# Cordless pool-cleaning robot with a floating skimmer

**Who it is for**
- Owners of home and small hotel pools who want floor, walls and surface cleaned with no mains cable in the water.

**What it must do**
- Scrub and vacuum floors, and climb walls, in pools to 3 m deep.
- Run 2.5 h on a charge, cover 300 m² of floor in that time, and recharge within 2.5 h.
- Hold 3 L, or 1 kg, of wet debris, and keep back grains of 0.2 mm.
- Skim the surface at the same time. The floor must also be cleaned when the skimmer is left off.
- Obey a phone while it works at depth.
- Let the owner empty it and renew the worn scrubbing surface without tools.

**Limits**
- Robot: at most 480 mm wide, 460 mm long and 350 mm high with its plug fitted; at most 9 kg dry.
- Sealed parts: IP68 at 3 m (0.3 bar).
- Lifted out by one hand while still full of water: 150 N.
- Behind any water outlet wider than 6 mm, driven parts lie at least 40 mm deep, out of a child's reach.
- Chlorinated water and full sun.

**What it must fit**
- Our charger: 25.2 V, 3 A, with a four-pole M36 × 2 plug.

**Business**
- 30,000 a year, at a factory cost of US$180 or less.
- We mould plastic pool fittings and buy in motors and electronics.
- Our largest press closes with 400 t. The line works with hand screwdrivers and has no sealant dispenser.

# The design

## What the brief comes down to

Sizes are in millimetres: x across, y rearward from the brush axle, z up from the floor. Three loads govern. At 3 m, water presses on the robot's dry box with 0.3 bar. The robot hangs from a hand with 150 N. On a wall, the drive must at worst lift the dry weight, 8 kg or 78 N. In water the robot should only just sink, so air must escape and mass must stay low.

## Decisions

**1. Battery in the robot, radio in the float.** A battery in the float would stop floor cleaning whenever the skimmer is left off. Radio does not carry through 3 m of water, so the radio board floats. A 6 mm tether of 3.7 m carries power and data. It uses the same M36 socket as the charger, so one socket serves both.

**2. Basket in front, dry box behind.** The track motors lie end to end across the box, so it cannot be turned. With the basket set lengthwise beside it, 100 of basket, 243 of box and 71 on each side for wall and running gear make 485, against 480. Stacked, the box top at 102, a basket of 165, 26 of lid and 84 of connector reach 377, against 350. One behind the other, the robot is 415 long and 314 high.

**3. Tracks, with the brush on their front wheels.** Driving four wheels would need a gear train across the 305 wheelbase, or two more motors. A toothed belt does that job and drives the brush too. A separate brush motor would add a gearbox, a shaft seal and a lead; the cost target speaks against it. The fins reach radius 53 while the belt runs at 46, so their tips move 15% faster than the robot and scrub.

**4. Drive torque.** Each track lifts half the dry weight: 39 N × 0.046 m = 1.8 N m. The wheel is rated at 4 N m, which leaves 2.2 N m for brush and friction. The motor gives 1.5 N m, and 16 teeth drive 48. Wheel speed is 200°/s, or 0.16 m/s. With a brush 282 wide, 2.5 h sweeps 0.16 × 0.282 × 9,000 = 406 m², which leaves about a quarter for overlap and turns.

**5. Two small pumps, and the same pump in the float.** One large impeller would take the middle of the deck, where the socket sits, and would need its own motor. Two of 55 leave that place free. The skimmer uses the same motor, seal and impeller at 500 rpm, so one purchase covers three places. Water enters a 150 × 22 floor slot, lifts a flap, leaves its dirt in the basket and goes out through the deck. The jets press the robot down. The impeller hubs lie 44 below the grille's outer face.

**6. One dry box for four motors, battery and board.** Separately sealed motors would each need a housing and a cable gland. The shared box has one 3 mm cord in a groove 2.25 deep, squeezed by 25%, which suits a line without sealant. Lip seals close the shafts. At 3 m the floor carries 0.03 N/mm² × 237 × 120 = 850 N, so it is ribbed.

**7. A moulded tub with separate side covers.** A body moulded in one over the tracks covers 430 × 415; at 35 MPa that needs 6.2 MN, or 635 t. The chassis alone is about 950 cm², or 340 t. A tub in 1 mm stainless sheet would weigh about 1.5 kg against 0.6 kg in ABS, which takes nearly all of the 1 kg left under the mass limit.

**8. The hand's pull.** A pocket 120 wide in the tail gives the fingers a bar. The pull acts at y 356, the shell's posts stand at y 55 and 329, so the rear pair carries 150 × 301/274 = 165 N, about 82 N each. The robot hangs nose down, which also loads the posts sideways; ribs tie them to the hull's walls.

**9. The float.** A hinged weir with foam follows the water, so only the surface is drawn in; at rest it stands up and keeps the catch. Slots in the floor feed the pump if the tray is choked. Two ballast bars keep the float upright, and a toothed clamp takes the tether's pull ahead of the gland.

**10. Energy.** Twelve 18650 cells of 3.5 Ah give 22.2 V × 7 Ah = 155 Wh. The mean draw is 46 W.

## How the pieces are made

At 30,000 a year, moulds pay for every shaped plastic piece.
- **Chassis, ducts:** ABS, mostly shaded by the outer skins.
- **Hull, shell, deck, trim, side covers, float hull and top:** ASA, for sunlight. The idler's stub places each side cover and the hull's tongue places the shell; loose holes take up shrinkage.
- **Motor box and cover:** PC-ABS. The battery carrier is a V0 grade.
- **Wheels, idlers, latch, hinge blocks:** acetal, which slides well. **Pinions:** PBT-GF30.
- **Lid, bezel, float window:** PC. **Basket, its cover, tray:** PP, with die-cut 180 µm mesh in the basket.
- **Impellers:** PP-GF30, shaped for two mould halves without slides.
- **Tracks, brush sleeves:** pressed EPDM. **Brush tubes:** sawn PVC pipe, with cemented PVC plugs.
- **Axle, stay, ballast, flap bar:** stainless 316, turned, punched or sawn.
- **Bought:** motors, seals, plain bushes, battery, connectors, button, screws.

## Wires and tether

- The deck socket's lead plugs into an M12 socket on the box, reached through the basket's bay, so the shell can come off.
- Leads inside the box hang in loops, so its cover can be lifted to unplug them.
- Almost two slack turns behind the tether clamp let the float's top be raised.

## Assembly and service

1. Fit drain flaps, brush bushes, ballast and centre stay to the chassis.
2. Place the brush halves, push in the front wheels and axle, and screw the ends.
3. Build the dry box, close it with 16 screws, fit the impellers and test for leaks.
4. Lower in the box, press in the pinion bushes, which align it, then tighten its feet.
5. Fit pinions, drive wheels, idlers, tracks and side covers.
6. Add hull, foam and trim, then the shell with its deck, ducts, foam and socket; plug in the lead.
7. Drop in the basket and screw on the lid's hinge blocks.
8. Build the float, clamp the tether and try the set in a tank.

The owner lifts out the basket by hand. The brush sleeve is a mat buttoned round its tube.

## Check against the brief

- **Size:** met; 430 × 415 × 314 with the plug, against 480 × 460 × 350.
- **Mass:** about 8 kg by estimate, and 10 kg with the float; to be weighed.
- **Run time:** met from new if the estimated draw holds, at 155/46 = 3.4 h; not yet shown for an aged pack. Cells of 2.6 Ah would give 115/46 = 2.5 h from a new pack only, with no reserve as they age. Those of 3.5 Ah give 0.8 × 155/46 = 2.7 h at 80% of new. That leaves 8%, so the 46 W has still to be measured. The controller stops each run at 2.5 h, so the charger refills only 5.2 Ah.
- **300 m²:** to be tested; it depends on the overlap, and on the time spent on walls, which are climbed at half speed.
- **Recharge:** 5.2/3 = 1.7 h plus the final taper; to be tested.
- **Debris:** the basket holds about 3.4 L, against 3 L; met for volume. Handle and clasps are laid out for 25 N, against 10 N for the debris alone; to be tested.
- **0.2 mm grains:** the mesh stops them. The basket cover has vents and a narrow gap round its flange; to be tested. The vents, 4 wide, open to the pool under the lid. At 16 m³/h water passes the floor slot at 1.35 m/s, which puts the basket about 0.9 kPa below the pool: while the pumps run, water comes in by the vents and the grains stay. At rest and in the lift some may leave. The vents get no mesh, as wet mesh would hold the air in and keep the robot afloat. The need therefore stays open: the cover must get baffles under its vents that hold back grains but pass air. The model has none yet.
- **Walls:** to be tested, and the weakest point. At an estimated 16 m³/h the two jets press with about 4 N. Without the foam beside the basket the robot would weigh an estimated 2.7 N in water, and wet tile would leave little or no margin. These two strips, 0.18 L together, lift 1.5 N more than they weigh. That leaves 1.2 N, which a grip of 1.2/4 = 0.3 holds. At 0.16 m/s, drag on 0.09 m² of front would take another 500 × 0.16² × 0.09 = 1.2 N, so the controller climbs at 0.08 m/s: drag is then 0.3 N, and the grip needed 1.5/4 = 0.38. All 1.1 L of foam must be hard enough for 3 m, as a tenth squeezed out would bring back 1.1 N. Before release, a weighing in water must confirm the 1.2 N and show that the robot lies level; the strips are then cut to suit.
- **Skimming, and cleaning without the skimmer:** the layout provides both; scrubbing, suction and skimming are to be tested.
- **Phone:** to be tested for range, through the float. Without it only the tail button remains, so the target is missed there. A question to the buyer, to be settled before release: is the button enough then, or should a small radio buoy for the same socket be added, at extra cost? The model has no such buoy.
- **Tool-free emptying:** met; latch, lid and the basket's clasps are worked by hand.
- **Tool-free brush change:** to be tested. The mat is only buttoned on, but the gearing may stop the brush with its seam toward the chassis. The controller then needs a service turn that brings the seam to the front.
- **IP68:** to be tested in a pressure bell; the box floor's ribs need watching: their bending stress must be worked out first, and the ribs deepened if it is too high.
- **150 N lift:** to be tested, nose down.
- **Finger depth:** met; 44 at the hubs, against 40. The float's floor slots are 5.5 wide, below the 6 limit.
- **Chlorine and sun:** ASA suits the sun; the PC lid, bezel and float window and the acetal latch need UV-stabilised grades, which are still to be specified. Acetal in chlorinated water is to be soak-tested.
- **Charger plug:** met by the four-pole M36 × 2 socket; six cells in series charge to 6 × 4.2 = 25.2 V.
- **Press:** about 340 t for the chassis, if 35 MPa fills it; to be tested.
- **Line:** met; all screws have cross recesses for hand drivers, the few nuts take hand spanners, and rings, gaskets and bonded washers seal without sealant.
- **Cost:** not costed; parts, moulds and labour must be summed against the US$180 before release. The shared socket, one pump type and motorless brush serve it.

The tracks have no cords and no tensioner. They are moulded 1.3% short, and their grip will fall as the rubber relaxes; before release, a long run under load must show that their teeth do not jump.

design.py (build123d, millimetres) builds the pieces and their assembly, and ends with product, the parts list, where each made piece names the folder of its shop programs. Its other words: bodies: what moves as one, the first standing still; joins: how the copies of a body hold; joints: a tree, each at 0 in the pose drawn; after: joints that move first; holds_by: the pair that keeps a setting, or hand, or load; loose: taken away before the rest moves; stops: copies that meet at the end of a range; couples: gears, screws, belts and cables; rolls: how it runs on the floor; springs: their two ends; cables: drawn only; order: each copy with the way it comes from, and how far; show: about six seconds of the product at work; comes_out: pulls right out; along: threaded on before the wire is fixed; limbs: a latch, tab or flap that bends as part of its piece; yearly: how many are made in a year; spec: the ratings, loads, sizes and flows of such a product; drives: what moves each axis; tools: tool points with their payload. Part 1 of 4:

FILE: design.py
"""Tracked cordless pool cleaner with a tethered skimmer float."""

import math
from functools import cache

from build123d import *


# ---------------------------------------------------------------- sizes
# x runs across, y to the rear from the brush axle, z up from the floor.
WALL, RIB, DRAFT = 2.5, 1.5, 0.6
CORNER_R, ROOT_R, SEAT_R = 1.3, 0.7, 0.4  # inside corners of mouldings: between walls, at the roots of ribs and bosses, and where another piece sits close
SHUT_OFF = 4  # degrees of lean where the halves of a mould pass each other
SEAT_LAND = 5  # of a moulded seat is left without draft
PLAY = 0.3  # of wet running fits, wide enough to pass grit
BOSS_D, PILOT_D, PILOT_DEEP, CLEAR_D, WELL_D = 7, 2.8, 13, 3.9, 8  # for 3.5 thread-forming screws
SMALL_BOSS_D, SMALL_PILOT_D, SMALL_CLEAR_D = 6, 2.3, 3.2  # for 2.9 thread-forming screws
PAN_HEADS = {2.9: (5.5, 2.4), 3: (5.6, 2.4), 3.5: (6.6, 2.9), 4: (8, 3.1), 4.8: (9.1, 4)}  # across, high
UP, DOWN, RIGHT, LEFT, BACK, FORWARD = (0, 0, 1), (0, 0, -1), (1, 0, 0), (-1, 0, 0), (0, 1, 0), (0, -1, 0)
SIDES, ON_FLOOR = (-1, 1), (Align.CENTER, Align.CENTER, Align.MIN)

# Running gear
AXLE_Z, WHEELBASE = 51, 305
BRUSH_R = 53  # the fins reach 2 past the tread: the nose rests on them, and comes down on its tracks as they bend
FRONT_AXLE, REAR_AXLE, IDLER_AXLE = (0, BRUSH_R), (WHEELBASE, AXLE_Z), (290, 116)  # as (y, z)
TRACK_X, TRACK_W = 157.5, 42  # inner edge, width
WHEEL_R, IDLER_R = 44, 13  # to the inside of the track's band
BAND, TREAD_H, TREAD_W, TREADS = 4.5, 2.5, 4.6, 65
COG_H, COG_W, COG_TIP, COGS, WHEEL_COGS = 3.5, 4.2, 3, 108, 34  # teeth inside the track: fitted, it has the wheels' pitch of 8.5 at 2 into its band
TRACK_STRETCH = 2.5  # the track, of 80 Shore A, is moulded this much short at each of its three axles: 1.3% of its length
DRUM_R, FLANGE_R, FLANGE_T = 40.3, 47, 2
TOOTH_ROOT, TOOTH_TIP = 3.4, 2.6  # of the wheels
WEB_FRONT, WEB_REAR, FRONT_HUB = 3.8, 8.5, 8.5  # outboard of the track's inner edge
MODULE, PINION_TEETH, RING_TEETH, GEAR_W, BACKLASH = 1.5, 16, 48, 8, 0.25
PINION_WEB = 3  # under its screw
PINION_AXLE = (WHEELBASE, AXLE_Z + MODULE * (RING_TEETH - PINION_TEETH) / 2)
BRUSH_BUSH, WHEEL_BUSH, PINION_BUSH = (16, 18, 17, 24, 1), (20, 23, 21.5, 30, 1.5), (14, 16, 21, 22, 1)  # bore, seat, length, flange and its thickness of plain bushes
BRUSH_BUSH_X, PINION_BUSH_X = TRACK_X + WEB_FRONT - PLAY - BRUSH_BUSH[4], 154.5
STUB_END = TRACK_X + WEB_REAR + WHEEL_BUSH[2] + PLAY
STUB_WALL, STUB_BOSS_D, STUB_BOSS_X, STUB_GUSSET_R = 2.8, 9.4, 164, 24  # the rear axle is a tube with a boss for its screw
IDLER_STUB_D, IDLER_EAR_X, IDLER_EAR_T = 14, 150.5, 4

# Brush
BRUSH_L, BRUSH_GAP = 140, 1.1
FINS, FIN_ROOT, FIN_TIP, TABS, SLIT_W, SLIT_DEEP = 20, 2.4, 1.6, 6, 2.4, 11
BRUSH_TURN = (4, 13)  # of the left and the right half
TUBE_D, TUBE_WALL, SLEEVE_WALL, SLEEVE_SEAM = 63, 2, 2.4, 1  # the sleeve is a mat, wrapped round the tube and buttoned to it
STUD_HOLE, STUD_BARB, STUDS = 4, 5, [(row * 360 / FINS, z) for row in (0, 1) for z in (25, 55, 85, 115)]  # as (angle, z)
PLUG_R, PLUG_FLANGE, PLUG_L = 36.5, 3.5, 26
FLOOD_D, FLOOD_R, FLOOD_HOLES = 10, 20.5, 6  # let the roller fill and drain
HEX_AF, HEX_L, ROD_D = 13, 17, 8
ROD_END, ROD_TAP = TRACK_X + FRONT_HUB + PLAY, 13  # M4 in both ends
STAY_T, STAY_EYE, STAY_BEND, STAY_SCREWS = 1.5, 11, (42, 55), [(10, 63.5), (10, 74.5)]

# Chassis
TUB_FRONT, TUB_REAR, TUB_FLOOR, TUB_TOP, TUB_WALL = 56, 352, 14, 106, 3
SIDE_X, CHEEK_X, CHEEK_R, GUARD_X, CHEEK_BOSS = 146.3, 143, 43, 154.3, (36, 101.5)
INLET_Y, INLET_L, INLET_W, INLET_TOP, GATE_Y = 111, 150, 22, 42, 200
GUIDE_X, GUIDE_Y, GUIDE_KNEE, GUIDE_TOP, GUIDE_CATCH, GUIDE_PLAY = 95, 34, 46, 68, 12, 0.5  # ribs whose ramps lead the basket on to the throat
TUB_POSTS = [(s * 134, y) for s in SIDES for y in (68, 340)]
COVER_POSTS, COVER_POST_X = [(68, 26), (68, 76), (176, 26), (245, 80)], 162  # as (y, z)
COVER_SEAT, COVER_HOLE = (8.7, 7.5), (5.2, CLEAR_D)  # the idler's stub places the cover, and these slots point to it, so that the two mouldings may shrink apart
DRAIN_Y, DRAIN_Z, DRAIN_W, DRAIN_H, DRAIN_PLUGS = 220, 20, 52, 30, (-18, 0, 18)
DRAIN_PLUG_Z = DRAIN_Z + DRAIN_H + 9
BALLAST_X, BALLAST_Y, BALLAST, BALLAST_PITCH = 131.5, 129.5, (12, 50, 20), 36  # keeps the robot, and the float, upright in water
BALLAST_TAP = 11
BALLAST_SCREWS = [(s * BALLAST_X, BALLAST_Y + v * BALLAST_PITCH / 2) for s in SIDES for v in SIDES]

# Side covers
COVER_EDGE, COVER_FACE, COVER_TIP, COVER_CONE_R, COVER_RIM = 200.3, 206, 215, 40.5, 3  # its rim reaches that far over the track's band

# Body outlines: half width, front, rear, front radius, rear radius, degrees of bow in the front
WAIST = (170.5, 0, 362, 86, 55, 2)
SEAM_Z, TRIM_H, TRIM_END, TRIM_HOOKS = 156, 6, 54, (-130, -45, 45, 130)
HULL_LEVELS = [(TUB_TOP, (SIDE_X, 12.5, TUB_REAR, 40, 14, 2)), (122, (148, 9.5, 354, 46, 18, 2)), (136, (153, 6.5, 356, 58, 26, 2)), (150, (167.5, 3, 359, 83, 52, 2))]
FLUTES, FLUTE_PITCH, FLUTE_W, FLUTE_RISE = 51, 8, 6, (0.3, 0.9, 1.1, 1.3)
HULL_POSTS, HULL_POST_TOP = [(s * x, y) for s in SIDES for x, y in ((108, 55), (92, 329))], 165
BRACE_T, BRACE_TOP = 1.1, 149  # ribs that brace the posts and the shell's wells
BRACE_DRAINS, BRACE_DRAIN_D = [(s * x, 340) for s in SIDES for x in (84, 100)], 4  # empty the cells between those ribs
SHELL_SEAT_D, SHELL_HOLE_D = 7.9, 4.2  # wide round post and screw (ISO 273 coarse), since the hull's tongue places the shell
FOAM_X, FOAM_Y, FOAM_SIZE = 48, 41, (88, 42, 70)
TOP_FOAM_X, TOP_FOAM_Y, TOP_FOAM = 129, 248, (29, 84, 90)
SIDE_FOAM_X, SIDE_FOAM_Y, SIDE_FOAM = 137.75, 152, (11.5, 100, 78)  # between basket and hull; leaves 12 for the water from the basket's side
GRAB_W, GRAB_Y, GRAB_BAR_Y, GRAB_RIBS = 120, 320, 350, (-20, 20)  # a pocket for the hand in the tail, and the bar that the fingers close round
CROWN = (2000, 265, 218)  # radius, y and z of the top of the dome that lid, rim and deck follow
SHOULDER_Z, SHOULDER, SHOULDER_TILT = 165, (146.5, 25, 340.5, 54, 47, 4), (209.5, 2.6)  # the top outline lies on a plane: z at y = 60, degrees
BROW_Y, BROW_Z, BROW_SLOPE, FACE_LEAN = 12, 184.5, 20, 30
RIM_W, RIM_DROP = 8.5, 1
KNEE_BLEND, EDGE_BLEND = 9, 2  # of shell, deck and float
VENTS = [(0, 16, 0), (-107, 28, -22), (107, 28, 22)]  # x, y, angle
TAIL_VENTS = [*((x, 339.8) for x in (-101, -78, 0, 78, 101)), *((x, GRAB_BAR_Y + 2.4) for x in (-40, 0, 40))]  # at the top of the shell, the pocket and its bar
LID, LID_END = (141, 35, 335, 50, 42, 6), 200  # the lid's bed runs on round the deck
LID_REAR = (137.5, 189.5, 329, 22, 38, 0.2)  # the hollow of its rear edge
LID_T, LID_GAP, LID_PANEL = 3, 0.7, (95, 99, 184, 26, 4, 2)
BAY_FLOOR, DECK_FLOOR, STEP_Y = 193, 205, LID_END + 1.5
BAY_Y, BAY_L, BAY_W, BAY_R = 129.5, 256, 109, 14
NOTCH_W, CATCH_Y = 72, 36
HINGE_X, HINGE_Y, HINGE_Z, HINGE_SCREW, KNUCKLE_R, KNUCKLE_T, EAR_T = 62, 191, 208.9, 11, 3.1, 4, 3.7
PIN_D, PIN_TIGHT, PIN_FREE = 3, 2.95, 3.25  # a knurled pin, the hole that grips it and the one that turns on it
HINGE_SCREW_Y = 4.5  # behind the pin, in the gap between lid and deck
HINGE_SCREWS = [(s * HINGE_X + v * HINGE_SCREW, HINGE_Y + HINGE_SCREW_Y) for s in SIDES for v in SIDES]
HINGE_PIN_L, LATCH_PIN_L = 12, 50
LID_SWING, LATCH_SWING = 125, 18  # the open lid lies on the deck

# Latch
BEZEL, BEZEL_RADII = [(45.5, 33.5), (54.5, 60), (41, 78.5)], (2, 8, 20)  # corners of the right half
PADDLE, PADDLE_RADII = [(36.5, 22), (48, 45), (38, 65)], (5, 12, 18)
PADDLE_ROOM, PADDLE_GAP = [(36.5, 22), (48, 45.5), (38, 66.6)], 0.6
LATCH_PIN, LATCH_LUG_X, LATCH_CHEEK_X, HOOK_W, HOOK_Y, HOOK_TIP = (CATCH_Y, 200), 22.5, 23, 44, 32, 185.3
BARB_X, BARB_W, BARB_Z, BARB_CATCH = 12, 12, BAY_FLOOR - WALL - 0.3, 1.8  # their ramps lean 23 degrees, so that a push anywhere shuts the lid
TRAY_Y, TRAY_WALL, TRAY_FLOOR, CHEEK_T = 50, 2.2, BAY_FLOOR + 0.5, 3.2  # the bezel's tray under the paddle
TRAY_Z, SPRING_Y, SPRING_D, SPRING_WIRE, SPRING_FREE, SPRING_TOP = 195.3, 50, 7, 0.6, 14, 204.9

# Deck
DECK, DECK_KNEE, DECK_TOP, DECK_TOP_Z = (131.5, 202.5, 323, 16, 32, 1), 213, (113, 215.5, 293, 9, 26, 1), 233
DECK_RISE, GRILLE, GRILLE_DEEP = 13, (115.5, 215.5, 292, 7, 28, 1), 4
SLAT_PITCH, SLAT_PAIR, SLAT_W, SLAT_PAIRS, SLAT_FOOT, LAND_W = 16.3, 6.2, 2.1, 6, 221.5, 20
PUMP_X, PUMP_Y, OUTLET_D = 72.5, 254, 57
PUMPS = [(s * PUMP_X, PUMP_Y) for s in SIDES]
DECK_SCREWS = [(s * x, y) for s in SIDES for x, y in ((32, 216), (110, 217), (75, 307))]
DECK_VENTS, DECK_VENT = [(s * 42, 297.3) for s in SIDES], (12, 2.6)  # at the top of its rear slope
DUCT_FOOT, DUCT_THROAT, DUCT_WALL = 168, 178, 2
SOCKET_Y, SOCKET_Z, SOCKET_PAD_D, SOCKET_THREAD = 291, 230, 60, 36
STRAP_T, STRAP_W, COLLAR_D, COLLAR_H, PLUG_NUT_D, PLUG_NUT_H = 1.5, 5, 58, 21, 49, 54
CAP_D, CAP_L, CAP_MOUTH, CAP_WAY = 42, 48, (-44, 288, 276), (0.72, -0.42, 0.55)
TETHER_D = 6

# Motor box
BOX_HALF, BOX_FRONT, BOX_REAR, BOX_R, BOX_FLOOR, BOX_RIM, BOX_WALL = 118.6, 209, 329, 6, 32, 99.5, 3
BOX_FLANGE, BOX_FLANGE_T, BOX_SCREW_OUT = 13.5, 4, 9.5
BOX_Y, BOX_TOP = (BOX_FRONT + BOX_REAR) / 2, BOX_RIM + BOX_WALL
BOX_FEET = [(s * 100, y) for s in SIDES for y in (224, 312)]
BOX_CORNER = (BOX_HALF - BOX_R, BOX_REAR - BOX_Y - BOX_R)  # centre of the rear right corner, from the box's middle
BOX_DIAGONAL = (BOX_R + BOX_SCREW_OUT) / math.sqrt(2)
BOX_SCREWS = [*((x, y) for x in (-74, -25, 25, 74) for y in (BOX_FRONT - BOX_SCREW_OUT, BOX_REAR + BOX_SCREW_OUT)), *((s * (BOX_HALF + BOX_SCREW_OUT), y) for s in SIDES for y in (243, 280)),
              *((s * (BOX_CORNER[0] + BOX_DIAGONAL), BOX_Y + v * (BOX_CORNER[1] + BOX_DIAGONAL)) for s in SIDES for v in SIDES)]
CORD_D, GROOVE_IN, GROOVE_W, GROOVE_DEEP = 3, 1.6, 3.9, 2.25
GEAR_MOTOR_X, PUMP_MOTOR_Z = 118, 153  # their front faces; the impellers lie over 44 under the slats, beyond a child's finger
MOTOR_PILOT, MOTOR_PILOT_H, MOTOR_PCD, MOTOR_TAP = 14, 2.5, 28, 7
SHAFT_D, SEAL_D, SEAL_W = 8, 16, 7  # lip seal, in a seat to DIN 3760
MOTOR_HOLES = [(s * MOTOR_PCD / math.sqrt(8), v * MOTOR_PCD / math.sqrt(8)) for s in SIDES for v in SIDES]
SEAL_Z = MOTOR_PILOT_H + 0.2  # the shoulder that the seal is pressed to
SEAT_H, SEAT_D, FACE_D, FACE_H = SEAL_Z + SEAL_W + 0.3, 20.2, 37, 4.5  # the seal's boss, and the flat round it for the bonded seals of the screws
NOSE_X = 142  # the boss runs on to the chassis's wall, and the pinion's bush is the dowel between the two
GEAR_MOTOR_D, GEARBOX_L, CAN_L, ENCODER_L, GEAR_SHAFT_L, GEAR_FLAT, GEAR_FLAT_L = 36, 39.5, 50, 12, 24, 7, 11  # two flats, 6 across
PUMP_MOTOR_D, PUMP_MOTOR_L, PUMP_SHOULDER, PUMP_END_L, PUMP_END_D, PUMP_FLAT = 42, 48, 12, 14, 6, 5.5
TOWER_D, VANES = 43.5, 4
IMPELLER_D, IMPELLER_HUB, IMPELLER_H, IMPELLER_WEB = 55, 13, 20, 3
BLADES, BLADE_PITCH, BLADE_SWEEP, BLADE_Z, BLADE_ROOT, BLADE_TIP = 4, 42, 66, 8, 2.4, 1.4
BATTERY, BATTERY_Y = (114, 68, 38), 247  # twelve 18650 cells, 6S2P
PAD, PAD_T, PAD_SQUEEZED = (90, 50), 3, 2
CARRIER_Z, CARRIER_T = BOX_FLOOR + BATTERY[2] + PAD_SQUEEZED, 2
CARRIER_POSTS = [(s * 66, BATTERY_Y + v * 22) for s in SIDES for v in SIDES]
BOARD, BOARD_T, BOARD_Y, BOARD_Z = (150, 56), 1.6, 242, 80.5
BOARD_HOLES = [(s * 52, v * 23) for s in SIDES for v in SIDES]
BOARD_PLUGS = {"battery": (66, -12), "left pump": (-66, 10), "right pump": (66, 10), "left track": (-34, 19), "right track": (34, 19), "button": (0, 19), "socket": (14, -22), "probes": (0, -23)}
PROBES, DESICCANT, DESICCANT_AT = [(s * 24, 224) for s in SIDES], (30, 44, 12), (-96, 250)
GLAND_D, GLAND_H, GLAND_THREAD_L, GLAND_NUT_T = 12, 21, 8, 5  # M12 x 1.5
PANEL_THREAD, PANEL_HOLE, PANEL_NUT_T = 16, 16.2, 3  # of the power button and the lead's socket
LINK_Y, LINK_Z, LINK_ROOM, LINK_FACE, LINK_TAIL = 226, 114, 23, 10, 13  # M12 A socket to IEC 61076-2-101, under a dome of the cover
LINK_D, LINK_REACH, LINK_PLUG_L = 12, 8.5, 45  # its plug, on the lead from the deck
BUTTON_Z, BUTTON_D, BUTTON_HEAD, BUTTON_TRAVEL, BUTTON_THREAD_L, BUTTON_L = 72, 12, (18, 2), 2.5, 15, 33  # power button in the box's rear wall
SHROUD_D, SHROUD_END = 24.5, 348.4  # a finger's way to it from the chassis's rear wall

# Basket
BASKET, BASKET_R, BASKET_WALL, BASKET_FLOOR, BASKET_TOP, BASKET_LIP = (240, 100), 10, 2, 22, 187, 2.5
COLLAR_TOP, FLAP, FLAP_T, FLAP_SCREWS, FLAP_Y, FLAP_SWING = 44, (166, 43), 1.5, (-60, 0, 60), 92.5, 60
FLAP_EDGE, BAR_W, BAR_T, FLAP_SQUEEZED, FLAP_SPACER_D = 5, 8, 1.2, 1.25, 4.8
MESH_T, MESH_Z, MESH_H, MESH_LONG, MESH_SHORT, MESH_LAP = 0.5, 114, 134, 212, 72, 5
FLOOR_MESH, FLOOR_MESH_Y = (212, 42), 152  # the basket drains through it
HANDLE_W, HANDLE_L, HANDLE_H, HANDLE_BAR = 14, 74, 16, 4.8
CLASP_X, CLASP_W, CLASP_Z, COVER_GAP = BASKET[0] / 2 + BASKET_LIP + 0.2, 30, 177, 0.6
CLASP_WINDOW = (2.3, 20)  # over each barb, for the steel that forms it
COVER_LAP, COVER_FLANGE_Z, COVER_FLANGE_T, COVER_VENT_D = 2.4, BAY_FLOOR + 0.2, 1.5, 4

# Float, in its own frame: the nose points to -y
FLOAT_AT, FLOAT_TURN = (4, 623), 98
FLOAT_RIM, FLOAT_SEAM, FLOAT_KNEE = (106, -220, 218, 72, 46, 8), 126, 133
FLOAT_CROWN = (2300, -150, 180)
FLOAT_SHOULDER, FLOAT_TILT = (83, -150, 206, 52, 34, 8), (184, -4.6)  # z at y = -60, degrees
PLINTH, PLINTH_RISE, WINDOW = (77, -148, 72, 44, 50, 8), 9, (58, -118, 50, 30, 38, 8)
GRIP_Y, GRIP_L, GRIP_W, GRIP_FOOT = 180, 108, 25, 142
FLOAT_VENT, FLOAT_VENT_D = (-13.5, 160), 4
FLOAT_TUCK, FLOAT_TAPER = 10, 24
FLOAT_SCREWS, FLOAT_WELL_D = [(s * x, y, z) for s in SIDES for x, y, z in ((42, -160, 152), (58, 153, 141))], 12.5
POD_Y, POD, POD_FLOOR, WINDOW_FLOOR = -33, (76, 116), 140, 167
GASKET_W, GASKET_T, GASKET_SQUEEZED = 6, 2, 1.6
WINDOW_SCREWS = [(s * 48.5, POD_Y + v * 47) for s in SIDES for v in (-1, 0, 1)]
SKIM_Y, SKIM_MOTOR_Z, SKIM_DUCT_TOP, POD_GLAND_Y = -55, 47, 32, 2
RELIEF, RELIEF_Y, RELIEF_X = (5, 30), -120, (-15, -5, 5, 15)  # slots in the floor: they drain the hull, and feed the pump when the tray is choked
RADIO, RADIO_Z, RADIO_HOLES = (68, 104), 149, [(s * 29, v * 47) for s in SIDES for v in SIDES]
RADIO_PLUGS, RADIO_PASS = {"tether": (-20, 30), "skimmer": (-20, -22)}, (15, 8)  # its slots pass a four-way JST XH plug
SKIM_TRAY, SKIM_TRAY_Y, SKIM_TRAY_Z, SILL_H, CRADLES = (96, 162, 66), 113.5, 54, 9, (62, 125)
TRAY_MESH, TRAY_MESH_Y, TONGUE_W, TONGUE_L = (86, 92), -30, 20, 31
KEY_X, KEY_H = 13.7, 4  # a rib under one side of the tray, so that it goes in one way only
WEIR, WEIR_PIN, WEIR_RISE, WEIR_TAIL, WEIR_LUG = (89.5, 48, 2), (64, 7.5), 1, 4.5, 11  # a floating flap; its pin as (y, z) in the tray
WEIR_FOAM, WEIR_FOAM_Y, WEIR_PIN_X = (76, 32, WEIR_PIN[1] + WEIR_RISE - BASKET_WALL), -30, 47.3
FLOAT_FOAM, FLOAT_FOAM_X, FLOAT_FOAM_Y, FOAM_WEDGE = (18.5, 130, 132), 51, (-78, 77), 10.8
KEELS, KEEL_Z = [(s * 14, 110) for s in SIDES], 6.2  # the float's two ballast bars
KEEL_SCREWS = [(x, y + v * BALLAST_PITCH / 2) for x, y in KEELS for v in SIDES]
TETHER_EXIT, GROMMET = (0, 20), (8, 12, 16, 2)  # y, z in the side that faces the robot; bore, hole, flange and groove
CLAMP_X, CLAMP, CLAMP_PITCH, CLAMP_TOOTH = -42, (18, 25, 4), 6, 1  # the tether's anchor: its teeth press the cable between the ribs of a saddle
CLAMP_Z, CLAMP_SCREWS = TETHER_EXIT[1] + TETHER_D / 2, [(CLAMP_X, TETHER_EXIT[0] + v * 8) for v in SIDES]


# ---------------------------------------------------------------- shapes that many pieces share
def slope(degrees):
    return math.tan(math.radians(degrees))


def polar(r, degrees, about=(0, 0)):
    return about[0] + r * math.cos(math.radians(degrees)), about[1] + r * math.sin(math.radians(degrees))


def outline(sizes, z=0, inset=0):
    """A plan with a bowed front and round corners."""
    half, front, rear, nose, tail, bow = sizes
    half, front, rear, nose, tail = half - inset, front + inset, rear - inset, nose - inset, tail - inset
    fore, aft = (half - nose, front + nose + (half - nose) * slope(bow / 2)), (half - tail, rear - tail)
    right = [(0, front), *(polar(nose, a, fore) for a in (bow - 90, bow / 2 - 45, 0)), *(polar(tail, a, aft) for a in (0, 45, 90))]
    r, l = [(x, y, z) for x, y in right], [(-x, y, z) for x, y in right]
    arc, line = Edge.make_three_point_arc, Edge.make_line
    return Wire([arc(l[1], r[0], r[1]), arc(*r[1:4]), line(*r[3:5]), arc(*r[4:]), line(r[6], l[6]), arc(*l[:3:-1]), line(l[4], l[3]), arc(*l[3:0:-1])])


def ruled(*wires):
    """A straight loft, whose flat sides are true planes."""
    def trued(face):
        if face.geom_type != GeomType.BSPLINE or not face.is_planar:
            return face
        return Face(Wire.make_polygon([edge @ 0 for edge in face.outer_wire().order_edges()]))
    return Solid(Shell([trued(face) for face in Solid.make_loft(list(wires), ruled=True).faces()]))


def plan_prism(sizes, z0, z1, inset=0, draft=DRAFT):
    """An outline drawn from z0 to z1, narrowing on its way."""
    return ruled(outline(sizes, z0, inset), outline(sizes, z1, inset + abs(z1 - z0) * slope(draft)))


def blended(solid, z, r):
    """With the crease at that height rounded."""
    return solid.fillet(r, [edge for edge in solid.edges() if all(abs((edge @ f).Z - z) < 0.01 for f in (0, 0.5, 1))])


def creases(part, way, **within):
    """The sharp edges of a solid, outside (way 1) or inside (-1), whose x (to either side), y or z keeps to a value or a span."""
    def lies_within(point):
        place = {"x": abs(point.X), "y": point.Y, "z": point.Z}
        spans = {axis: span if isinstance(span, tuple) else (span, span) for axis, span in within.items()}
        return all(low - 0.02 < place[axis] < high + 0.02 for axis, (low, high) in spans.items())
    first, sharp = {}, []
    for face in part.faces():
        for edge in face.edges():
            other = first.setdefault(edge, face)
            if other is not face and all(lies_within(edge @ f) for f in (0, 0.25, 0.5, 0.75, 1)):
                turn = face.normal_at(edge @ 0.5).cross(other.normal_at(edge @ 0.5)).dot(edge % 0.5)
                sharp += [edge] * (way * turn > 0.5)
    return sharp


def inside_corners(part, **within):
    return creases(part, -1, **within)


def eased(room, r=CORNER_R, **within):
    """A hollow with its edges rounded, so that it leaves round corners in the piece."""
    return room.solid().fillet(r, creases(room, 1, **within))


def crowned(solid, top, r):
    """Cut off by that dome, with the edge rounded."""
    body = (solid & top).solid()
    return body.fillet(r, body.faces().filter_by(GeomType.SPHERE)[0].edges()) if r else body


def tilted(wire, y, z, degrees):
    return wire.rotate(Axis((0, y, 0), RIGHT), degrees).translate((0, 0, z))


def dome(rise=0, crown=CROWN):
    """All that lies under the crowned top, raised by rise."""
    r, y, z = crown
    return Solid.make_sphere(r + rise, Plane((0, y, z - r), x_dir=DOWN, z_dir=RIGHT))


def peg(at, way, d, length, draft=DRAFT):
    """A round boss or core pin that narrows along its way."""
    plane = Plane(at, z_dir=way)
    return Solid.make_cone(d / 2, d / 2 - length * slope(draft), length, plane) if draft else Solid.make_cylinder(d / 2, length, plane)


def bore(at, way, d, length, lead=0.4):
    """A straight hole with a lead-in at its mouth."""
    return Plane(at, z_dir=way) * turned((0, 0), (d / 2 + lead, 0), (d / 2, lead), (d / 2, length), (0, length))


def bush_seat(at, way, d, length, lead=0.8):
    """A cored hole for a bush: a lead-in, draft, and a straight land at its far end."""
    r, land = d / 2, length - SEAT_LAND
    mouth = r + (land - lead) * slope(DRAFT)
    return Plane(at, z_dir=way) * turned((0, 0), (mouth + lead, 0), (mouth, lead), (r, land), (r, length), (0, length))


def pilot(at, way, length, d=PILOT_D):
    """The cored hole of a thread-forming screw."""
    r = d / 2 + 0.05
    return Plane(at, z_dir=way) * turned((0, 0), (r + 0.35, 0), (r, 0.4), (r - length * slope(0.55), length), (0, length))


def pad(at, size, z0, z1, r=0, draft=DRAFT, turn=0, plane=Plane.XY):
    """A rectangle of that size at z0, drawn to z1 and narrowing on its way."""
    def level(z, less):
        w, h = size[0] - 2 * less, size[1] - 2 * less
        with BuildSketch() as section:
            RectangleRounded(w, h, r - less) if r else Rectangle(w, h)
        return plane * (Location((*at, z), turn) * section.face().outer_wire())
    return ruled(level(z0, 0), level(z1, abs(z1 - z0) * slope(draft)))


def long_hole(at, size, z0, z1, toward, draft=0):
    """A slot of that length and width at z0, which points toward a place; it is drawn to z1 and narrows on its way."""
    def level(z, less):
        with BuildSketch() as section:
            SlotOverall(size[0] - 2 * less, size[1] - 2 * less, math.degrees(math.atan2(toward[1] - at[1], toward[0] - at[0])))
        return Pos(*at, z) * section.face().outer_wire()
    return ruled(level(z0, 0), level(z1, abs(z1 - z0) * slope(draft)))


def rib(a, b, z0, z1, thick=RIB, plane=Plane.XY):
    """A rib from a to b, that thick at its tip z1."""
    root = thick + 2 * abs(z1 - z0) * slope(DRAFT)
    return pad(((a[0] + b[0]) / 2, (a[1] + b[1]) / 2), (math.dist(a, b), root), z0, z1, turn=math.degrees(math.atan2(b[1] - a[1], b[0] - a[0])), plane=plane)


def block(x0, x1, y0, y1, z0, z1):
    return Solid.make_box(x1 - x0, y1 - y0, z1 - z0, Plane((x0, y0, z0)))


def post(at, z0, z1, d=11):
    """A tall screw boss on a pedestal that is cored from below: the solid, and what is cut from it."""
    knee = z1 - PILOT_DEEP
    solid = [peg((*at, knee), DOWN, d, knee - z0, -DRAFT), peg((*at, z1), DOWN, BOSS_D, PILOT_DEEP + 1, -DRAFT)]
    return solid, [peg((*at, knee - 2), DOWN, d - 4, knee - z0 + 2, -DRAFT), pilot((*at, z1), DOWN, PILOT_DEEP)]


def turned(*profile):
    """Points (r, z), revolved about Z."""
    return Solid.revolve(Face(Wire.make_polygon([(r, 0, z) for r, z in profile])), 360, Axis.Z)


def cut(*solids):
    add(list(solids), mode=Mode.SUBTRACT)


def keep(solid):
    add(solid, mode=Mode.INTERSECT)


# ---------------------------------------------------------------- body
def hull_flutes():
    """Round ribs down the bow, which fade toward its foot."""
    walls = [outline(sizes) for z, sizes in HULL_LEVELS]
    heights = [TUB_TOP + 2, *(z + 0.5 for z, _ in HULL_LEVELS[1:])]
    start, flutes = walls[-1].param_at_point((0, HULL_LEVELS[-1][1][1], 0)), []
    for k in range(FLUTES // 2 + 1):
        spot, sections = walls[-1].position_at(start + k * FLUTE_PITCH / walls[-1].length), []
        for wall, z, rise in reversed(list(zip(walls, heights, FLUTE_RISE))):
            spot = wall.closest_points(Vertex(spot))[0]
            along = wall.tangent_at(wall.param_at_point(spot))
            out, at = Vector(along.Y, -along.X), spot + Vector(0, 0, z)
            ends = [at + along * (v * FLUTE_W / 2) - out * 0.9 for v in SIDES]
            sections.append(Wire([Edge.make_three_point_arc(ends[0], at + out * rise, ends[1]), Edge.make_line(ends[1], ends[0])]))
        flutes.append(Solid.make_loft(sections, ruled=True))
    return flutes + [flute.mirror(Plane.YZ) for flute in flutes[1:]]


def grab_prism(out, z0, z1, draft):
    """The hand's pocket, that much larger at z0. It runs out through the tail."""
    return pad((0, GRAB_Y + 40), (GRAB_W + 2 * out, 80 + 2 * out), z0, z1, 10 + out, draft)


def post_braces():
    """They tie the posts to the walls, for the robot hangs from them, nose down, when it is hauled out."""
    (front_x, front_y), (rear_x, rear_y) = HULL_POSTS[-2:]
    runs = [((front_x, front_y), (front_x, WAIST[1])), ((rear_x, rear_y), (rear_x, WAIST[2])), ((GRAB_W / 2 + WALL / 2, rear_y), (WAIST[0], rear_y))]
    walls = ruled(*(outline(sizes, z, WALL / 2) for z, sizes in HULL_LEVELS))
    braces = [rib(a, b, TUB_TOP + WALL - 1, BRACE_TOP, BRACE_T) & walls for a, b in runs]
    return braces + [brace.mirror(Plane.YZ) for brace in braces]


def make_lower_hull():
    band_z, floor = HULL_LEVELS[-1][0], TUB_TOP + WALL
    pocket_x, pocket_y = FOAM_X + FOAM_SIZE[0] / 2 + 1.6, FOAM_Y + FOAM_SIZE[1] / 2 + 1.6
    posts = [post(at, TUB_TOP, HULL_POST_TOP) for at in HULL_POSTS]
    with BuildPart() as hull:
        add(ruled(*(outline(sizes, z) for z, sizes in HULL_LEVELS)))
        add(plan_prism(WAIST, SEAM_Z, band_z, 1.3))  # top band
        add(plan_prism(WAIST, SEAM_Z, SEAM_Z + 3, 2.9) - block(-200, 200, -10, TRIM_END + 12, 0, 300) - grab_prism(WALL + 0.5, SEAM_Z, SEAM_Z + 4, -DRAFT))  # tongue that locates the shell
        room = [outline((half - flare, front, rear, nose - flare / 2, tail, bow), max(z, floor), WALL) for (z, (half, front, rear, nose, tail, bow)), flare in zip(HULL_LEVELS, (-0.2, 0, 0.7))]
        room = blended(ruled(*room, outline(WAIST, band_z + 2, 5.2), outline(WAIST, SEAM_Z + 4, 5)), band_z + 2, WALL)
        cut(eased(room - grab_prism(WALL, floor, SEAM_Z, DRAFT), z=floor), pad((0, 193), (257, 246), floor + 1, TUB_TOP - 1, 12))
        cut(eased(grab_prism(0, floor, SEAM_Z + 1, -DRAFT), z=floor))
        add([s for solid, _ in posts for s in solid])
        add([rib((x, pocket_y), (x, y), floor - 1, floor + 20) for x, y in ((-pocket_x, 14.8), (0, 13), (pocket_x, 14.8))] + [rib((-pocket_x - 2, pocket_y), (pocket_x + 2, pocket_y), floor - 1, floor + 22)])  # pockets for the foam
        fillet(inside_corners(hull.part, z=floor), ROOT_R)
        add(post_braces())
        fillet(inside_corners(hull.part, x=(GRAB_W / 2 + 1, WAIST[0]), y=(GRAB_Y - 2, WAIST[2]), z=(floor, BRACE_TOP)), SEAT_R)
        fillet(inside_corners(hull.part, x=(pocket_x + 4, WAIST[0]), y=(WAIST[1], pocket_y), z=(floor, BRACE_TOP)), SEAT_R)
        fillet(inside_corners(hull.part, z=SEAM_Z), SEAT_R)
        cut(*(s for _, holes in posts for s in holes), *(peg((*at, floor + 1), DOWN, CLEAR_D, WALL + 2, 0) for at in TUB_POSTS))
        cut(*(peg((*at, floor + 1), DOWN, BRACE_DRAIN_D, WALL + 2, 0) for at in BRACE_DRAINS))
        add(hull_flutes())
    return hull.part


def make_trim():
    with BuildPart() as trim:
        add(ruled(*(outline(WAIST, SEAM_Z + z, inset) for z, inset in ((0, 0), (1, -0.9), (TRIM_H - 1.2, -0.8), (TRIM_H, 0.2)))))
        cut(plan_prism(WAIST, SEAM_Z + TRIM_H + 1, SEAM_Z - 1, WALL))
        cut(pad((0, TRIM_END + 200), (400, 400), SEAM_Z + TRIM_H + 1, SEAM_Z - 1, draft=3))
        hooks = plan_prism(WAIST, SEAM_Z - 3.5, SEAM_Z + 2.2, 1.5) - plan_prism(WAIST, SEAM_Z - 4, SEAM_Z + 3, 7.2)
        hooks -= plan_prism(WAIST, SEAM_Z - 4, SEAM_Z, 0) - plan_prism(WAIST, SEAM_Z - 5, SEAM_Z + 1, 5.25)
        add([hooks & pad((x, 15), (14, 50), SEAM_Z + 3, SEAM_Z - 4, draft=0) for x in TRIM_HOOKS])  # hooks over the hull's edge
    return trim.part


def shell_body(t=0, r=0):
    """The upper shell as a solid, t inside its skin; as its room, it has edges of radius r."""
    steep, knee = t * 1.12, SHOULDER_Z - t / 4
    with BuildPart() as body:
        sides = ruled(outline(WAIST, SEAM_Z - t, t), outline(WAIST, knee, t + 0.25), tilted(outline(SHOULDER, 0, steep), 60, *SHOULDER_TILT))
        add(crowned(blended(sides, knee, KNEE_BLEND - t), dome(-RIM_DROP - t), 0 if t else EDGE_BLEND))
        face = ruled(outline(LID, 180, t * 1.08 - RIM_W - 21 * slope(FACE_LEAN)), outline(LID, 215, t * 1.08 - RIM_W + 14 * slope(FACE_LEAN)))
        brow = Plane((0, BROW_Y, BROW_Z - t * 1.05), x_dir=RIGHT, z_dir=(0, -slope(BROW_SLOPE), 1)) * block(-200, 200, -12, 72, 0, 25)
        cut(brow - face)
        if r:
            fillet(creases(body.part, 1, z=(SHOULDER_Z, CROWN[2])), r)
        cut(plan_prism(LID, BAY_FLOOR - t, 225, -LID_GAP - t, -DRAFT) - pad((0, STEP_Y + t + 100), (400, 200), 180, DECK_FLOOR - t))  # bed of lid and deck
        if r:
            fillet(creases(body.part, 1, z=(SHOULDER_Z, CROWN[2])), r)
        cut(pad((0, CATCH_Y + t - 30), (NOTCH_W + 2 * t, 60), BROW_Z - t, 215, 5 + t, -2))  # finger recess
    return body.part


def catch_windows():
    return [pad((s * BARB_X, CATCH_Y + WALL / 2), (BARB_W + 2, WALL + 1), BAY_FLOOR - WALL, BROW_Z - 4, draft=-SHUT_OFF) for s in SIDES]


def trim_room():
    """The shell's edge steps up over the trim; the step leans as the trim's end does."""
    return pad((0, TRIM_END + 0.3 - 50), (400, 100), SEAM_Z + TRIM_H, SEAM_Z - 1, draft=-SHUT_OFF)


def grab_walls():
    """They hang from the shell's roof: one shuts the pocket off from the pumps, and the others make a box of the skirt behind it."""
    foot, top = SEAM_Z + PLAY, CROWN[2]
    wall = grab_prism(2, foot, top, -DRAFT) - grab_prism(2 - RIB, foot, top, DRAFT)
    bar = [rib((-GRAB_W / 2 - 1, GRAB_BAR_Y), (GRAB_W / 2 + 1, GRAB_BAR_Y), top, foot, 1.8), *(rib((x, GRAB_BAR_Y), (x, WAIST[2] + 2), top, foot) for x in GRAB_RIBS)]
    return (wall + bar) & shell_body(WALL / 2)


def well_braces():
    """They tie the front wells to the basket's guide, and the rear ones to the skirt."""
    guide = BAY_Y - BAY_W / 2 - 1
    front = [rib((x, y), (x, guide), BAY_FLOOR - 1, BAY_FLOOR - 13, BRACE_T) for x, y in HULL_POSTS if y < STEP_Y]
    return front + [rib((x, y), (x, WAIST[2]), CROWN[2], HULL_POST_TOP + 1, BRACE_T) & shell_body(WALL / 2) for x, y in HULL_POSTS if y > STEP_Y]


def make_shell():
    with BuildPart() as shell:
        add(shell_body())
        fillet(inside_corners(shell.part, z=DECK_FLOOR), CORNER_R)
        fillet(inside_corners(shell.part, z=BAY_FLOOR), SEAT_R)
        cut(shell_body(WALL, CORNER_R))
        add(grab_walls())
        cut(trim_room())
        floor = lambda y: BAY_FLOOR if y < STEP_Y else DECK_FLOOR
        add([peg((x, y, HULL_POST_TOP - 1.5), UP, WELL_D + 3.6, floor(y) - HULL_POST_TOP + 0.5, -DRAFT) for x, y in HULL_POSTS])  # screw wells
        add(pad((0, BAY_Y), (BAY_L + 4, BAY_W + 4), BAY_FLOOR - 1, BAY_FLOOR - 14, BAY_R + 2))  # guide for the basket
        fillet(inside_corners(shell.part, y=(HULL_POSTS[0][1] - WELL_D, STEP_Y), z=BAY_FLOOR - WALL), CORNER_R)
        fillet(inside_corners(shell.part, z=DECK_FLOOR - WALL), CORNER_R)
        fillet(inside_corners(shell.part, x=(GRAB_W / 2 + RIB, GRAB_W / 2 + 4), y=(GRAB_Y, WAIST[2])), ROOT_R)
        add(well_braces())
        for x, y in HULL_POSTS[-2:]:
            fillet(inside_corners(shell.part, x=(x - BRACE_T, x + BRACE_T), y=(y, WAIST[2]), z=(HULL_POST_TOP + 1, CROWN[2])), SEAT_R)
        add([peg((*at, BAY_FLOOR - 1), DOWN, SMALL_BOSS_D, 9.5) for at in HINGE_SCREWS])
        cut(pad((0, BAY_Y), (BAY_L - 0.3, BAY_W - 0.3), BAY_FLOOR - 15, BAY_FLOOR + 1, BAY_R, -DRAFT), pad((0, BAY_Y), (BAY_L - 0.4, BAY_W - 0.4), BAY_FLOOR - 1, BAY_FLOOR, BAY_R, -45))
        cut(*(peg((x, y, HULL_POST_TOP + WALL), UP, WELL_D, floor(y) - HULL_POST_TOP, -DRAFT) for x, y in HULL_POSTS))
        fillet(inside_corners(shell.part, z=HULL_POST_TOP + WALL), SEAT_R)
        cut(*(bore((*at, HULL_POST_TOP - 1.5), UP, SHELL_SEAT_D, 1.5) for at in HULL_POSTS), *(peg((*at, HULL_POST_TOP - 1), UP, SHELL_HOLE_D, 5, 0) for at in HULL_POSTS))
        cut(*(pilot((*at, BAY_FLOOR), DOWN, 8.7, SMALL_PILOT_D) for at in HINGE_SCREWS))
        cut(*(peg((*at, DECK_FLOOR + 1), DOWN, d, WALL + 2, 0) for at, d in [*((at, OUTLET_D + 2 * DUCT_WALL + 2) for at in PUMPS), ((0, SOCKET_Y), 46), *((at, CLEAR_D) for at in DECK_SCREWS)]))
        cut(*catch_windows())
        cut(*(pad((x, y), (15, 1.8), 181, 195, 0.7, -DRAFT, turn) for x, y, turn in VENTS))  # let air out as it sinks
        cut(*(pad(at, (12, 1.8), SHOULDER_Z, CROWN[2], 0.7, -DRAFT / 6) for at in TAIL_VENTS))
    return shell.part


def deck_body(t=0):
    knee = DECK_KNEE - t * 0.4
    sides = ruled(outline(DECK, DECK_FLOOR - t, t - 0.1), outline(DECK, knee, t), outline(DECK_TOP, DECK_TOP_Z, t * 1.4))
    return crowned(blended(sides, knee, KNEE_BLEND - t), dome(DECK_RISE - t), 0 if t else EDGE_BLEND)


def grille_grooves(narrow, rise):
    """Grooves between the slats of a pair (narrow), or between the pairs, down to that rise; over the outlets they go right through."""
    width = (SLAT_PAIR if narrow else SLAT_PITCH - SLAT_PAIR) - SLAT_W
    grooves = [(s * (k + (1.5 if narrow else 1)) * SLAT_PITCH, width) for s in SIDES for k in range(SLAT_PAIRS + (not narrow))] + [(0, LAND_W)] * narrow
    field = plan_prism(GRILLE, DECK_TOP_Z + 1, SLAT_FOOT - 1, 0, 2) - dome(rise) - pad((0, SOCKET_Y), (SOCKET_PAD_D + 4, SOCKET_PAD_D + 4), DECK_TOP_Z + 2, SLAT_FOOT - 2, SOCKET_PAD_D / 2 + 1, -2)
    field += [peg((*at, SLAT_FOOT), UP, OUTLET_D, DECK_TOP_Z - SLAT_FOOT, -1) for at in PUMPS]
    return [pad((x, PUMP_Y), (w, 100), DECK_TOP_Z + 2, SLAT_FOOT - 2) & field for x, w in grooves]


def make_deck():
    floor = DECK_RISE - GRILLE_DEEP
    with BuildPart() as deck:
        add(deck_body())
        add(peg((0, SOCKET_Y, SOCKET_Z), DOWN, SOCKET_PAD_D, 16, -2))
        cut(peg((0, SOCKET_Y, SOCKET_Z), UP, SOCKET_PAD_D - 0.6, 6, -2), pad((0, SOCKET_Y - SOCKET_PAD_D / 2 + 1), (STRAP_W + 6, 12), SOCKET_Z, 236, 1, -2))
        room = deck_body(WALL) - (plan_prism(GRILLE, DECK_TOP_Z + 1, SLAT_FOOT - 6, -2.2, 2) - dome(floor - 2))
        room += peg((0, SOCKET_Y, SOCKET_Z - WALL), DOWN, SOCKET_PAD_D - 2 * WALL, 25, -2)
        room -= [peg((*at, 230), DOWN, OUTLET_D + 2 * DUCT_WALL + 4.6, 12) for at in PUMPS]  # collars for the ducts
        room -= [peg((*at, DECK_FLOOR), UP, BOSS_D, 25, -DRAFT) for at in DECK_SCREWS]
        cut(room, *(peg((*at, SLAT_FOOT), DOWN, OUTLET_D + 2 * DUCT_WALL + 0.6, 6, -3) for at in PUMPS))
        cut(*(pilot((*at, DECK_FLOOR), UP, depth) for at, depth in zip(DECK_SCREWS, (17.5, 15, 15) * 2)))
        cut(peg((0, SOCKET_Y, SOCKET_Z + 1), DOWN, SOCKET_THREAD + 0.4, 5, 0) - block(-30, 30, SOCKET_Y + SOCKET_THREAD / 2 - 1.3, 400, 0, 300))  # its flat keys the socket
        cut(*(pad(at, DECK_VENT, DECK_KNEE + 5, DECK_TOP_Z, 1, 0) for at in DECK_VENTS))
        cut(*grille_grooves(False, floor), *grille_grooves(True, floor + 1.4))
    return deck.part


def latch_plan(corners, radii, z0, z1, grow=0, draft=DRAFT):
    """The six-cornered outline of paddle or bezel, drawn from z0 to z1."""
    with BuildSketch(Plane.XY.offset(z0)) as plan:
        Polygon(*corners, *((-x, y) for x, y in reversed(corners)), align=None)
        for (x, y), r in zip(corners, radii):
            fillet([v for v in plan.vertices() if abs(abs(v.X) - x) + abs(v.Y - y) < 0.01], r)
        if grow:
            offset(amount=grow)
    return Solid.extrude_taper(plan.sketch.face(), (0, 0, z1 - z0), draft)


def paddle_room(more, z0=TRAY_FLOOR, draft=DRAFT):
    """That far outside the paddle's gap; it widens upward."""
    return latch_plan(PADDLE_ROOM, PADDLE_RADII, z0, 230, PADDLE_GAP + more, -draft)


def bezel_tray(more=0):
    """The outside of the tray, which hangs from the bezel round the paddle's rear."""
    return paddle_room(TRAY_WALL + more) & pad((0, TRAY_Y - more + 50), (200, 100), TRAY_FLOOR, 230, draft=-SHUT_OFF)


def lid_heel(top):
    """All behind the lid's end, up to that height; the skirt runs out on a slope to clear the floor as it swings."""
    with BuildPart() as heel:
        with BuildSketch(Plane.YZ):
            Polygon((HINGE_Y - 4, BAY_FLOOR - 1), (400, BAY_FLOOR - 1), (400, top), (LID_END - (top - 204) * slope(DRAFT), top), (LID_END, 204), align=None)
        extrude(amount=200, both=True)
    return heel.part


def hinge_slots(way, draft=DRAFT):
    """Half of each blade's eye is open upward and half downward, so that the mould needs no slide; together they shut the pin in."""
    r = PIN_FREE / 2
    slots = []
    for x in (s * HINGE_X for s in SIDES):
        with BuildPart() as slot:
            with BuildSketch(Plane((x, HINGE_Y, HINGE_Z), x_dir=(0, way, 0), z_dir=RIGHT)):
                Circle(r)
                Polygon((-r, 0), (r, 0), (r + 12 * slope(draft), 12), (-r - 12 * slope(draft), 12), align=None)
            extrude(amount=KNUCKLE_T, both=True)
            split(bisect_by=Plane((x - way * (KNUCKLE_T / 2 + 0.3), HINGE_Y, HINGE_Z), z_dir=(way, 0, way * slope(SHUT_OFF))))
            split(bisect_by=Plane((x, HINGE_Y, HINGE_Z), z_dir=(-way, 0, way * slope(3))))
        slots.append(slot.part)
    return slots

def make_lid():
    with BuildPart() as lid:
        add(plan_prism(LID, BAY_FLOOR, 222, -0.15) & dome())
        fillet(lid.faces().filter_by(GeomType.SPHERE)[0].edges(), 1.4)
        cut(crowned(plan_prism(LID, BAY_FLOOR - 1, 222, 2.1), dome(-LID_T), CORNER_R))
        cut(lid_heel(230), plan_prism(LID_REAR, 208, 225, 0, -DRAFT))
        cut(plan_prism(LID_PANEL, 200, 225, 0, -3) - dome(-0.4))
        cut(paddle_room(0.6, BAY_FLOOR - 1), bezel_tray(0.15))
        cut(bezel_tray(SEAT_R) - dome(-SEAT_R))  # room for the round root of the bezel's tray
        with BuildSketch(*(Plane.YZ.offset(s * HINGE_X) for s in SIDES)):  # hinge blades
            with Locations((HINGE_Y, HINGE_Z)):
                Circle(KNUCKLE_R)
            Polygon((HINGE_Y - 62, 211), (HINGE_Y - 62, 209.2), (HINGE_Y - 24, HINGE_Z - KNUCKLE_R + 1), (HINGE_Y, HINGE_Z - KNUCKLE_R), polar(KNUCKLE_R, 45, (HINGE_Y, HINGE_Z)), (LID_REAR[1] - 0.3, 214.8), (HINGE_Y - 24, 212.8), align=None)
        extrude(amount=KNUCKLE_T / 2, both=True)
        cut(*hinge_slots(1), *hinge_slots(-1))
    return lid.part


def make_hinge_block():
    """On the floor of the lid's bed, under the pin."""
    high, slot = HINGE_Z - BAY_FLOOR, KNUCKLE_T + 2 * PLAY
    half = slot / 2 + EAR_T + 0.15
    with BuildPart() as hinge:
        with BuildSketch(Plane.YZ):
            with Locations((0, high)):
                Circle(KNUCKLE_R)
            Polygon((-3.4, 1), (4, 1), polar(KNUCKLE_R, 4, (0, high)), polar(KNUCKLE_R, 174, (0, high)), align=None)
        extrude(amount=10, both=True)
        keep(pad((0, 0), (2 * half, 60), 0, 25))
        cut(pad((0, 0), (slot - 0.3, 30), WALL, 25, draft=-DRAFT))
        add(pad((0, HINGE_SCREW_Y - 1.8), (2 * HINGE_SCREW + 9, 12.6), 0, WALL, 2))
        cut(*(bore((s * half, 0, high), (-s, 0, 0), PIN_TIGHT, half, 0.5) for s in SIDES))
        with Locations(*((s * HINGE_SCREW, HINGE_SCREW_Y, WALL) for s in SIDES)):
            Hole(SMALL_CLEAR_D / 2)
    return hinge.part


def make_bezel():
    front, cheek_x = CATCH_Y + 2.5, LATCH_CHEEK_X + CHEEK_T / 2
    with BuildPart() as cheeks:  # carry the latch's pin
        with BuildSketch(Plane.YZ):
            with Locations(LATCH_PIN):
                Circle(3.3)
            Polygon((LATCH_PIN[0] - 3.3, LATCH_PIN[1]), (LATCH_PIN[0] - 3.4, TRAY_FLOOR), (68, TRAY_FLOOR), (68, TRAY_Z + 2), (TRAY_Y + 3, TRAY_Z + 4.5), (LATCH_PIN[0] + 1.5, LATCH_PIN[1] + 2.9), align=None)
        extrude(amount=40, both=True)
        cut(peg((-40, *LATCH_PIN), RIGHT, PIN_FREE, 80, 0))
    with BuildPart() as bezel:
        add(latch_plan(BEZEL, BEZEL_RADII, 200, 216) & dome(WALL))
        fillet(bezel.faces().filter_by(GeomType.SPHERE)[0].edges(), 1.5)
        cut(dome())
        add(bezel_tray() & dome(0.5))
        cut(paddle_room(0.1, TRAY_Z))
        with BuildSketch(Plane.XY.offset(TRAY_FLOOR)):
            Polygon((-cheek_x - 3, front), (cheek_x + 3, front), (44, TRAY_Y + 1), (-44, TRAY_Y + 1), align=None)
        extrude(amount=TRAY_Z - TRAY_FLOOR)
        add([cheeks.part & pad((s * cheek_x, TRAY_Y), (CHEEK_T, 60), TRAY_FLOOR, 215) for s in SIDES])
        add([rib((s * cheek_x, TRAY_Y + 2), (s * 46.6, TRAY_Y + 2), TRAY_Z - 1, TRAY_Z + 4, 2) for s in SIDES])
        add(peg((0, SPRING_Y, TRAY_Z), UP, 4.2, 3, 3))  # centres the spring and stops the pressed latch
        fillet(inside_corners(bezel.part, x=(0, cheek_x), z=TRAY_Z), SEAT_R)
        fillet(inside_corners(bezel.part, x=(cheek_x, BEZEL[1][0]), y=(TRAY_Y + 2, BEZEL[2][1]), z=TRAY_Z), SEAT_R)
        fillet(inside_corners(bezel.part, z=(LATCH_PIN[1] + 3, CROWN[2])), SEAT_R)
    return bezel.part


def make_latch():
    heel = CATCH_Y + 2.45
    with BuildPart() as latch:
        add(latch_plan(PADDLE, PADDLE_RADII, 200, 215) & dome(WALL + 0.2))
        fillet(latch.faces().filter_by(GeomType.SPHERE)[0].edges(), 1.2)
        cut(dome(-0.1))
        add(rib((-HOOK_W / 2, HOOK_Y + 1.1), (HOOK_W / 2, HOOK_Y + 1.1), 205.2, HOOK_TIP, 2.2))
        with BuildSketch(*(Plane.YZ.offset(s * BARB_X - BARB_W / 2) for s in SIDES)):
            Polygon((HOOK_Y + 1, BARB_Z), (HOOK_Y + 1, HOOK_TIP), (CATCH_Y - 0.1, HOOK_TIP), (CATCH_Y + BARB_CATCH, BARB_Z - 0.4), (CATCH_Y + BARB_CATCH, BARB_Z), align=None)
        extrude(amount=BARB_W)
        add([rib((s * (LATCH_LUG_X - 1.5), HOOK_Y + 0.5), (s * (LATCH_LUG_X - 1.5), heel + 0.1), 205.6, TRAY_Z - 1.3, 2.7) for s in SIDES])  # their heels stop on the bezel
        add([peg((s * (LATCH_LUG_X - 1.5) - 1.3, *LATCH_PIN), RIGHT, 6.4, 2.6, 0) for s in SIDES])
        add([pad((s * (LATCH_LUG_X - 1.5), LATCH_PIN[0]), (2.6, 6.4), LATCH_PIN[1], 205.8, draft=-DRAFT) for s in SIDES])
        fillet(inside_corners(latch.part, z=(LATCH_PIN[1] + 3, CROWN[2])), SEAT_R)
        add(peg((0, SPRING_Y, SPRING_TOP), UP, SPRING_D + 1, 2.4, -3))
        add(peg((0, SPRING_Y, SPRING_TOP), DOWN, 3.6, 1.6, 10))
        cut(peg((-30, *LATCH_PIN), RIGHT, PIN_TIGHT, 60, 0))
    return latch.part


def make_latch_spring():
    with BuildPart() as spring:
        with BuildSketch():
            Circle(SPRING_D / 2)
            Circle(SPRING_D / 2 - SPRING_WIRE, mode=Mode.SUBTRACT)
        extrude(amount=SPRING_TOP - TRAY_Z)
    return spring.part


def make_foam_block():
    with BuildPart() as foam:
        Box(*FOAM_SIZE, align=ON_FLOOR)
    return foam.part


def make_side_foam():
    with BuildPart() as foam:
        Box(*SIDE_FOAM, align=ON_FLOOR)
    return foam.part


def make_top_foam():
    with BuildPart() as foam:
        Box(*TOP_FOAM, align=ON_FLOOR)
    return foam.part


def make_duct():
    """z = 0 is its bell mouth. Its flange lies on the shell, and the deck holds it down."""
    r, flange, top = OUTLET_D / 2, DECK_FLOOR - DUCT_FOOT, SLAT_FOOT - DUCT_FOOT
    outer, throat = r + DUCT_WALL + 0.25, DUCT_THROAT - DUCT_FOOT
    with BuildPart() as duct:
        with BuildSketch(Plane.XZ):
            Polygon((r + 0.9, 0), (outer - flange * slope(DRAFT), 0), (outer, flange), (outer + 3.5, flange), (outer + 3.47, flange + 2), (outer, flange + 2), (outer - 0.2, top - 0.6), (outer - 0.6, top),
                    (r + (top - throat) * slope(DRAFT), top), (r, throat), (r + 0.1, 2.5), align=None)
        revolve(axis=Axis.Z)
    return duct.part


# ---------------------------------------------------------------- running gear
@cache
def track_runs(short=0):
    """The track's way round its three wheels: for each, its centre, radius, and the angles at which the band meets and leaves it."""
    wheels = [(polar(short, 0, FRONT_AXLE), WHEEL_R), (polar(short, 180, REAR_AXLE), WHEEL_R), (polar(short, -120, IDLER_AXLE), IDLER_R)]
    leave = [math.degrees(math.atan2(b[1] - a[1], b[0] - a[0]) - math.acos((r - q) / math.dist(a, b))) for (a, r), (b, q) in zip(wheels, wheels[1:] + wheels[:1])]
    return [(c, r, leave[k - 1], leave[k - 1] + (leave[k] - leave[k - 1]) % 360) for k, (c, r) in enumerate(wheels)]


def track_loop(out, z=0, short=0):
    """The closed line that lies out outside the band's inner face."""
    runs, edges = track_runs(short), []
    for (c, r, a, b), (c2, r2, a2, _) in zip(runs, runs[1:] + runs[:1]):
        edges.append(Edge.make_three_point_arc(*((*polar(r + out, v, c), z) for v in (a, (a + b) / 2, b))))
        edges.append(Edge.make_line((*polar(r + out, b, c), z), (*polar(r2 + out, a2, c2), z)))
    return Wire(edges)


@cache
def track_places(count):
    """For each of so many teeth or treads: its place on the band's inner face, the outward angle, and the wheel that it lies on."""
    runs, parts, neutral = track_runs(TRACK_STRETCH), [], 2
    for k, ((c, r, a, b), (c2, r2, a2, _)) in enumerate(zip(runs, runs[1:] + runs[:1])):
        parts.append((math.radians(b - a) * (r + neutral), lambda f, c=c, r=r, a=a, b=b, k=k: (polar(r, a + f * (b - a), c), a + f * (b - a), k)))
        p, q = polar(r, b, c), polar(r2, a2, c2)
        parts.append((math.dist(p, q), lambda f, p=p, q=q, b=b: ((p[0] + f * (q[0] - p[0]), p[1] + f * (q[1] - p[1])), b, None)))
    places = []
    for k in range(count):
        s = (k + 0.45) * sum(length for length, _ in parts) / count
        for length, place in parts:
            if s < length:
                places.append(place(s / length))
                break
            s -= length
    return places


def wheel_turn(wheel):
    """The angle of a gap of that wheel's teeth, where the track's tooth lies in it."""
    angles = [a for _, a, k in track_places(COGS) if k == wheel]
    return angles[len(angles) // 2]


def make_track():
    """Drawn as moulded, before it is stretched on its wheels; x is the robot's y, y its z."""
    with BuildPart() as track:
        with BuildSketch():
            add(Face(track_loop(BAND, short=TRACK_STRETCH), [track_loop(0, short=TRACK_STRETCH)]))
            with Locations(*(Location(at, angle) for at, angle, _ in track_places(COGS))):
                Polygon((0.8, -COG_W / 2), (0.8, COG_W / 2), (0, COG_W / 2), (-COG_H, COG_TIP / 2), (-COG_H, -COG_TIP / 2), (0, -COG_W / 2), align=None)
            with Locations(*(Location(at, angle) for at, angle, _ in track_places(TREADS))):
                Polygon((BAND - 0.5, TREAD_W / 2), (BAND - 0.5, -TREAD_W / 2), (BAND + TREAD_H, 0.5 - TREAD_W / 2), (BAND + TREAD_H, TREAD_W / 2 - 0.5), align=None)
        extrude(amount=TRACK_W)
    return track.part


def drum():
    """The toothed outside of both wheels with its flange; z runs outboard from the track's inner edge, and a gap lies on +x."""
    def section(z, less):
        corners = []
        for k in range(WHEEL_COGS):
            turn = (k + 0.5) * 360 / WHEEL_COGS
            for r, half in ((DRUM_R, -TOOTH_ROOT / 2), (WHEEL_R - 0.04, -TOOTH_TIP / 2), (WHEEL_R - 0.04, TOOTH_TIP / 2), (DRUM_R, TOOTH_ROOT / 2)):
                side = math.copysign(abs(half) - less, half)
                corners.append((*polar(math.hypot(r - less, side), turn + math.degrees(math.atan2(side, r - less))), z))
        return Wire.make_polygon(corners)
    return [ruled(section(-PLAY, 0), section(TRACK_W - 1, (TRACK_W - 0.7) * slope(DRAFT))), peg((0, 0, -PLAY), DOWN, 2 * FLANGE_R, FLANGE_T, 1)]
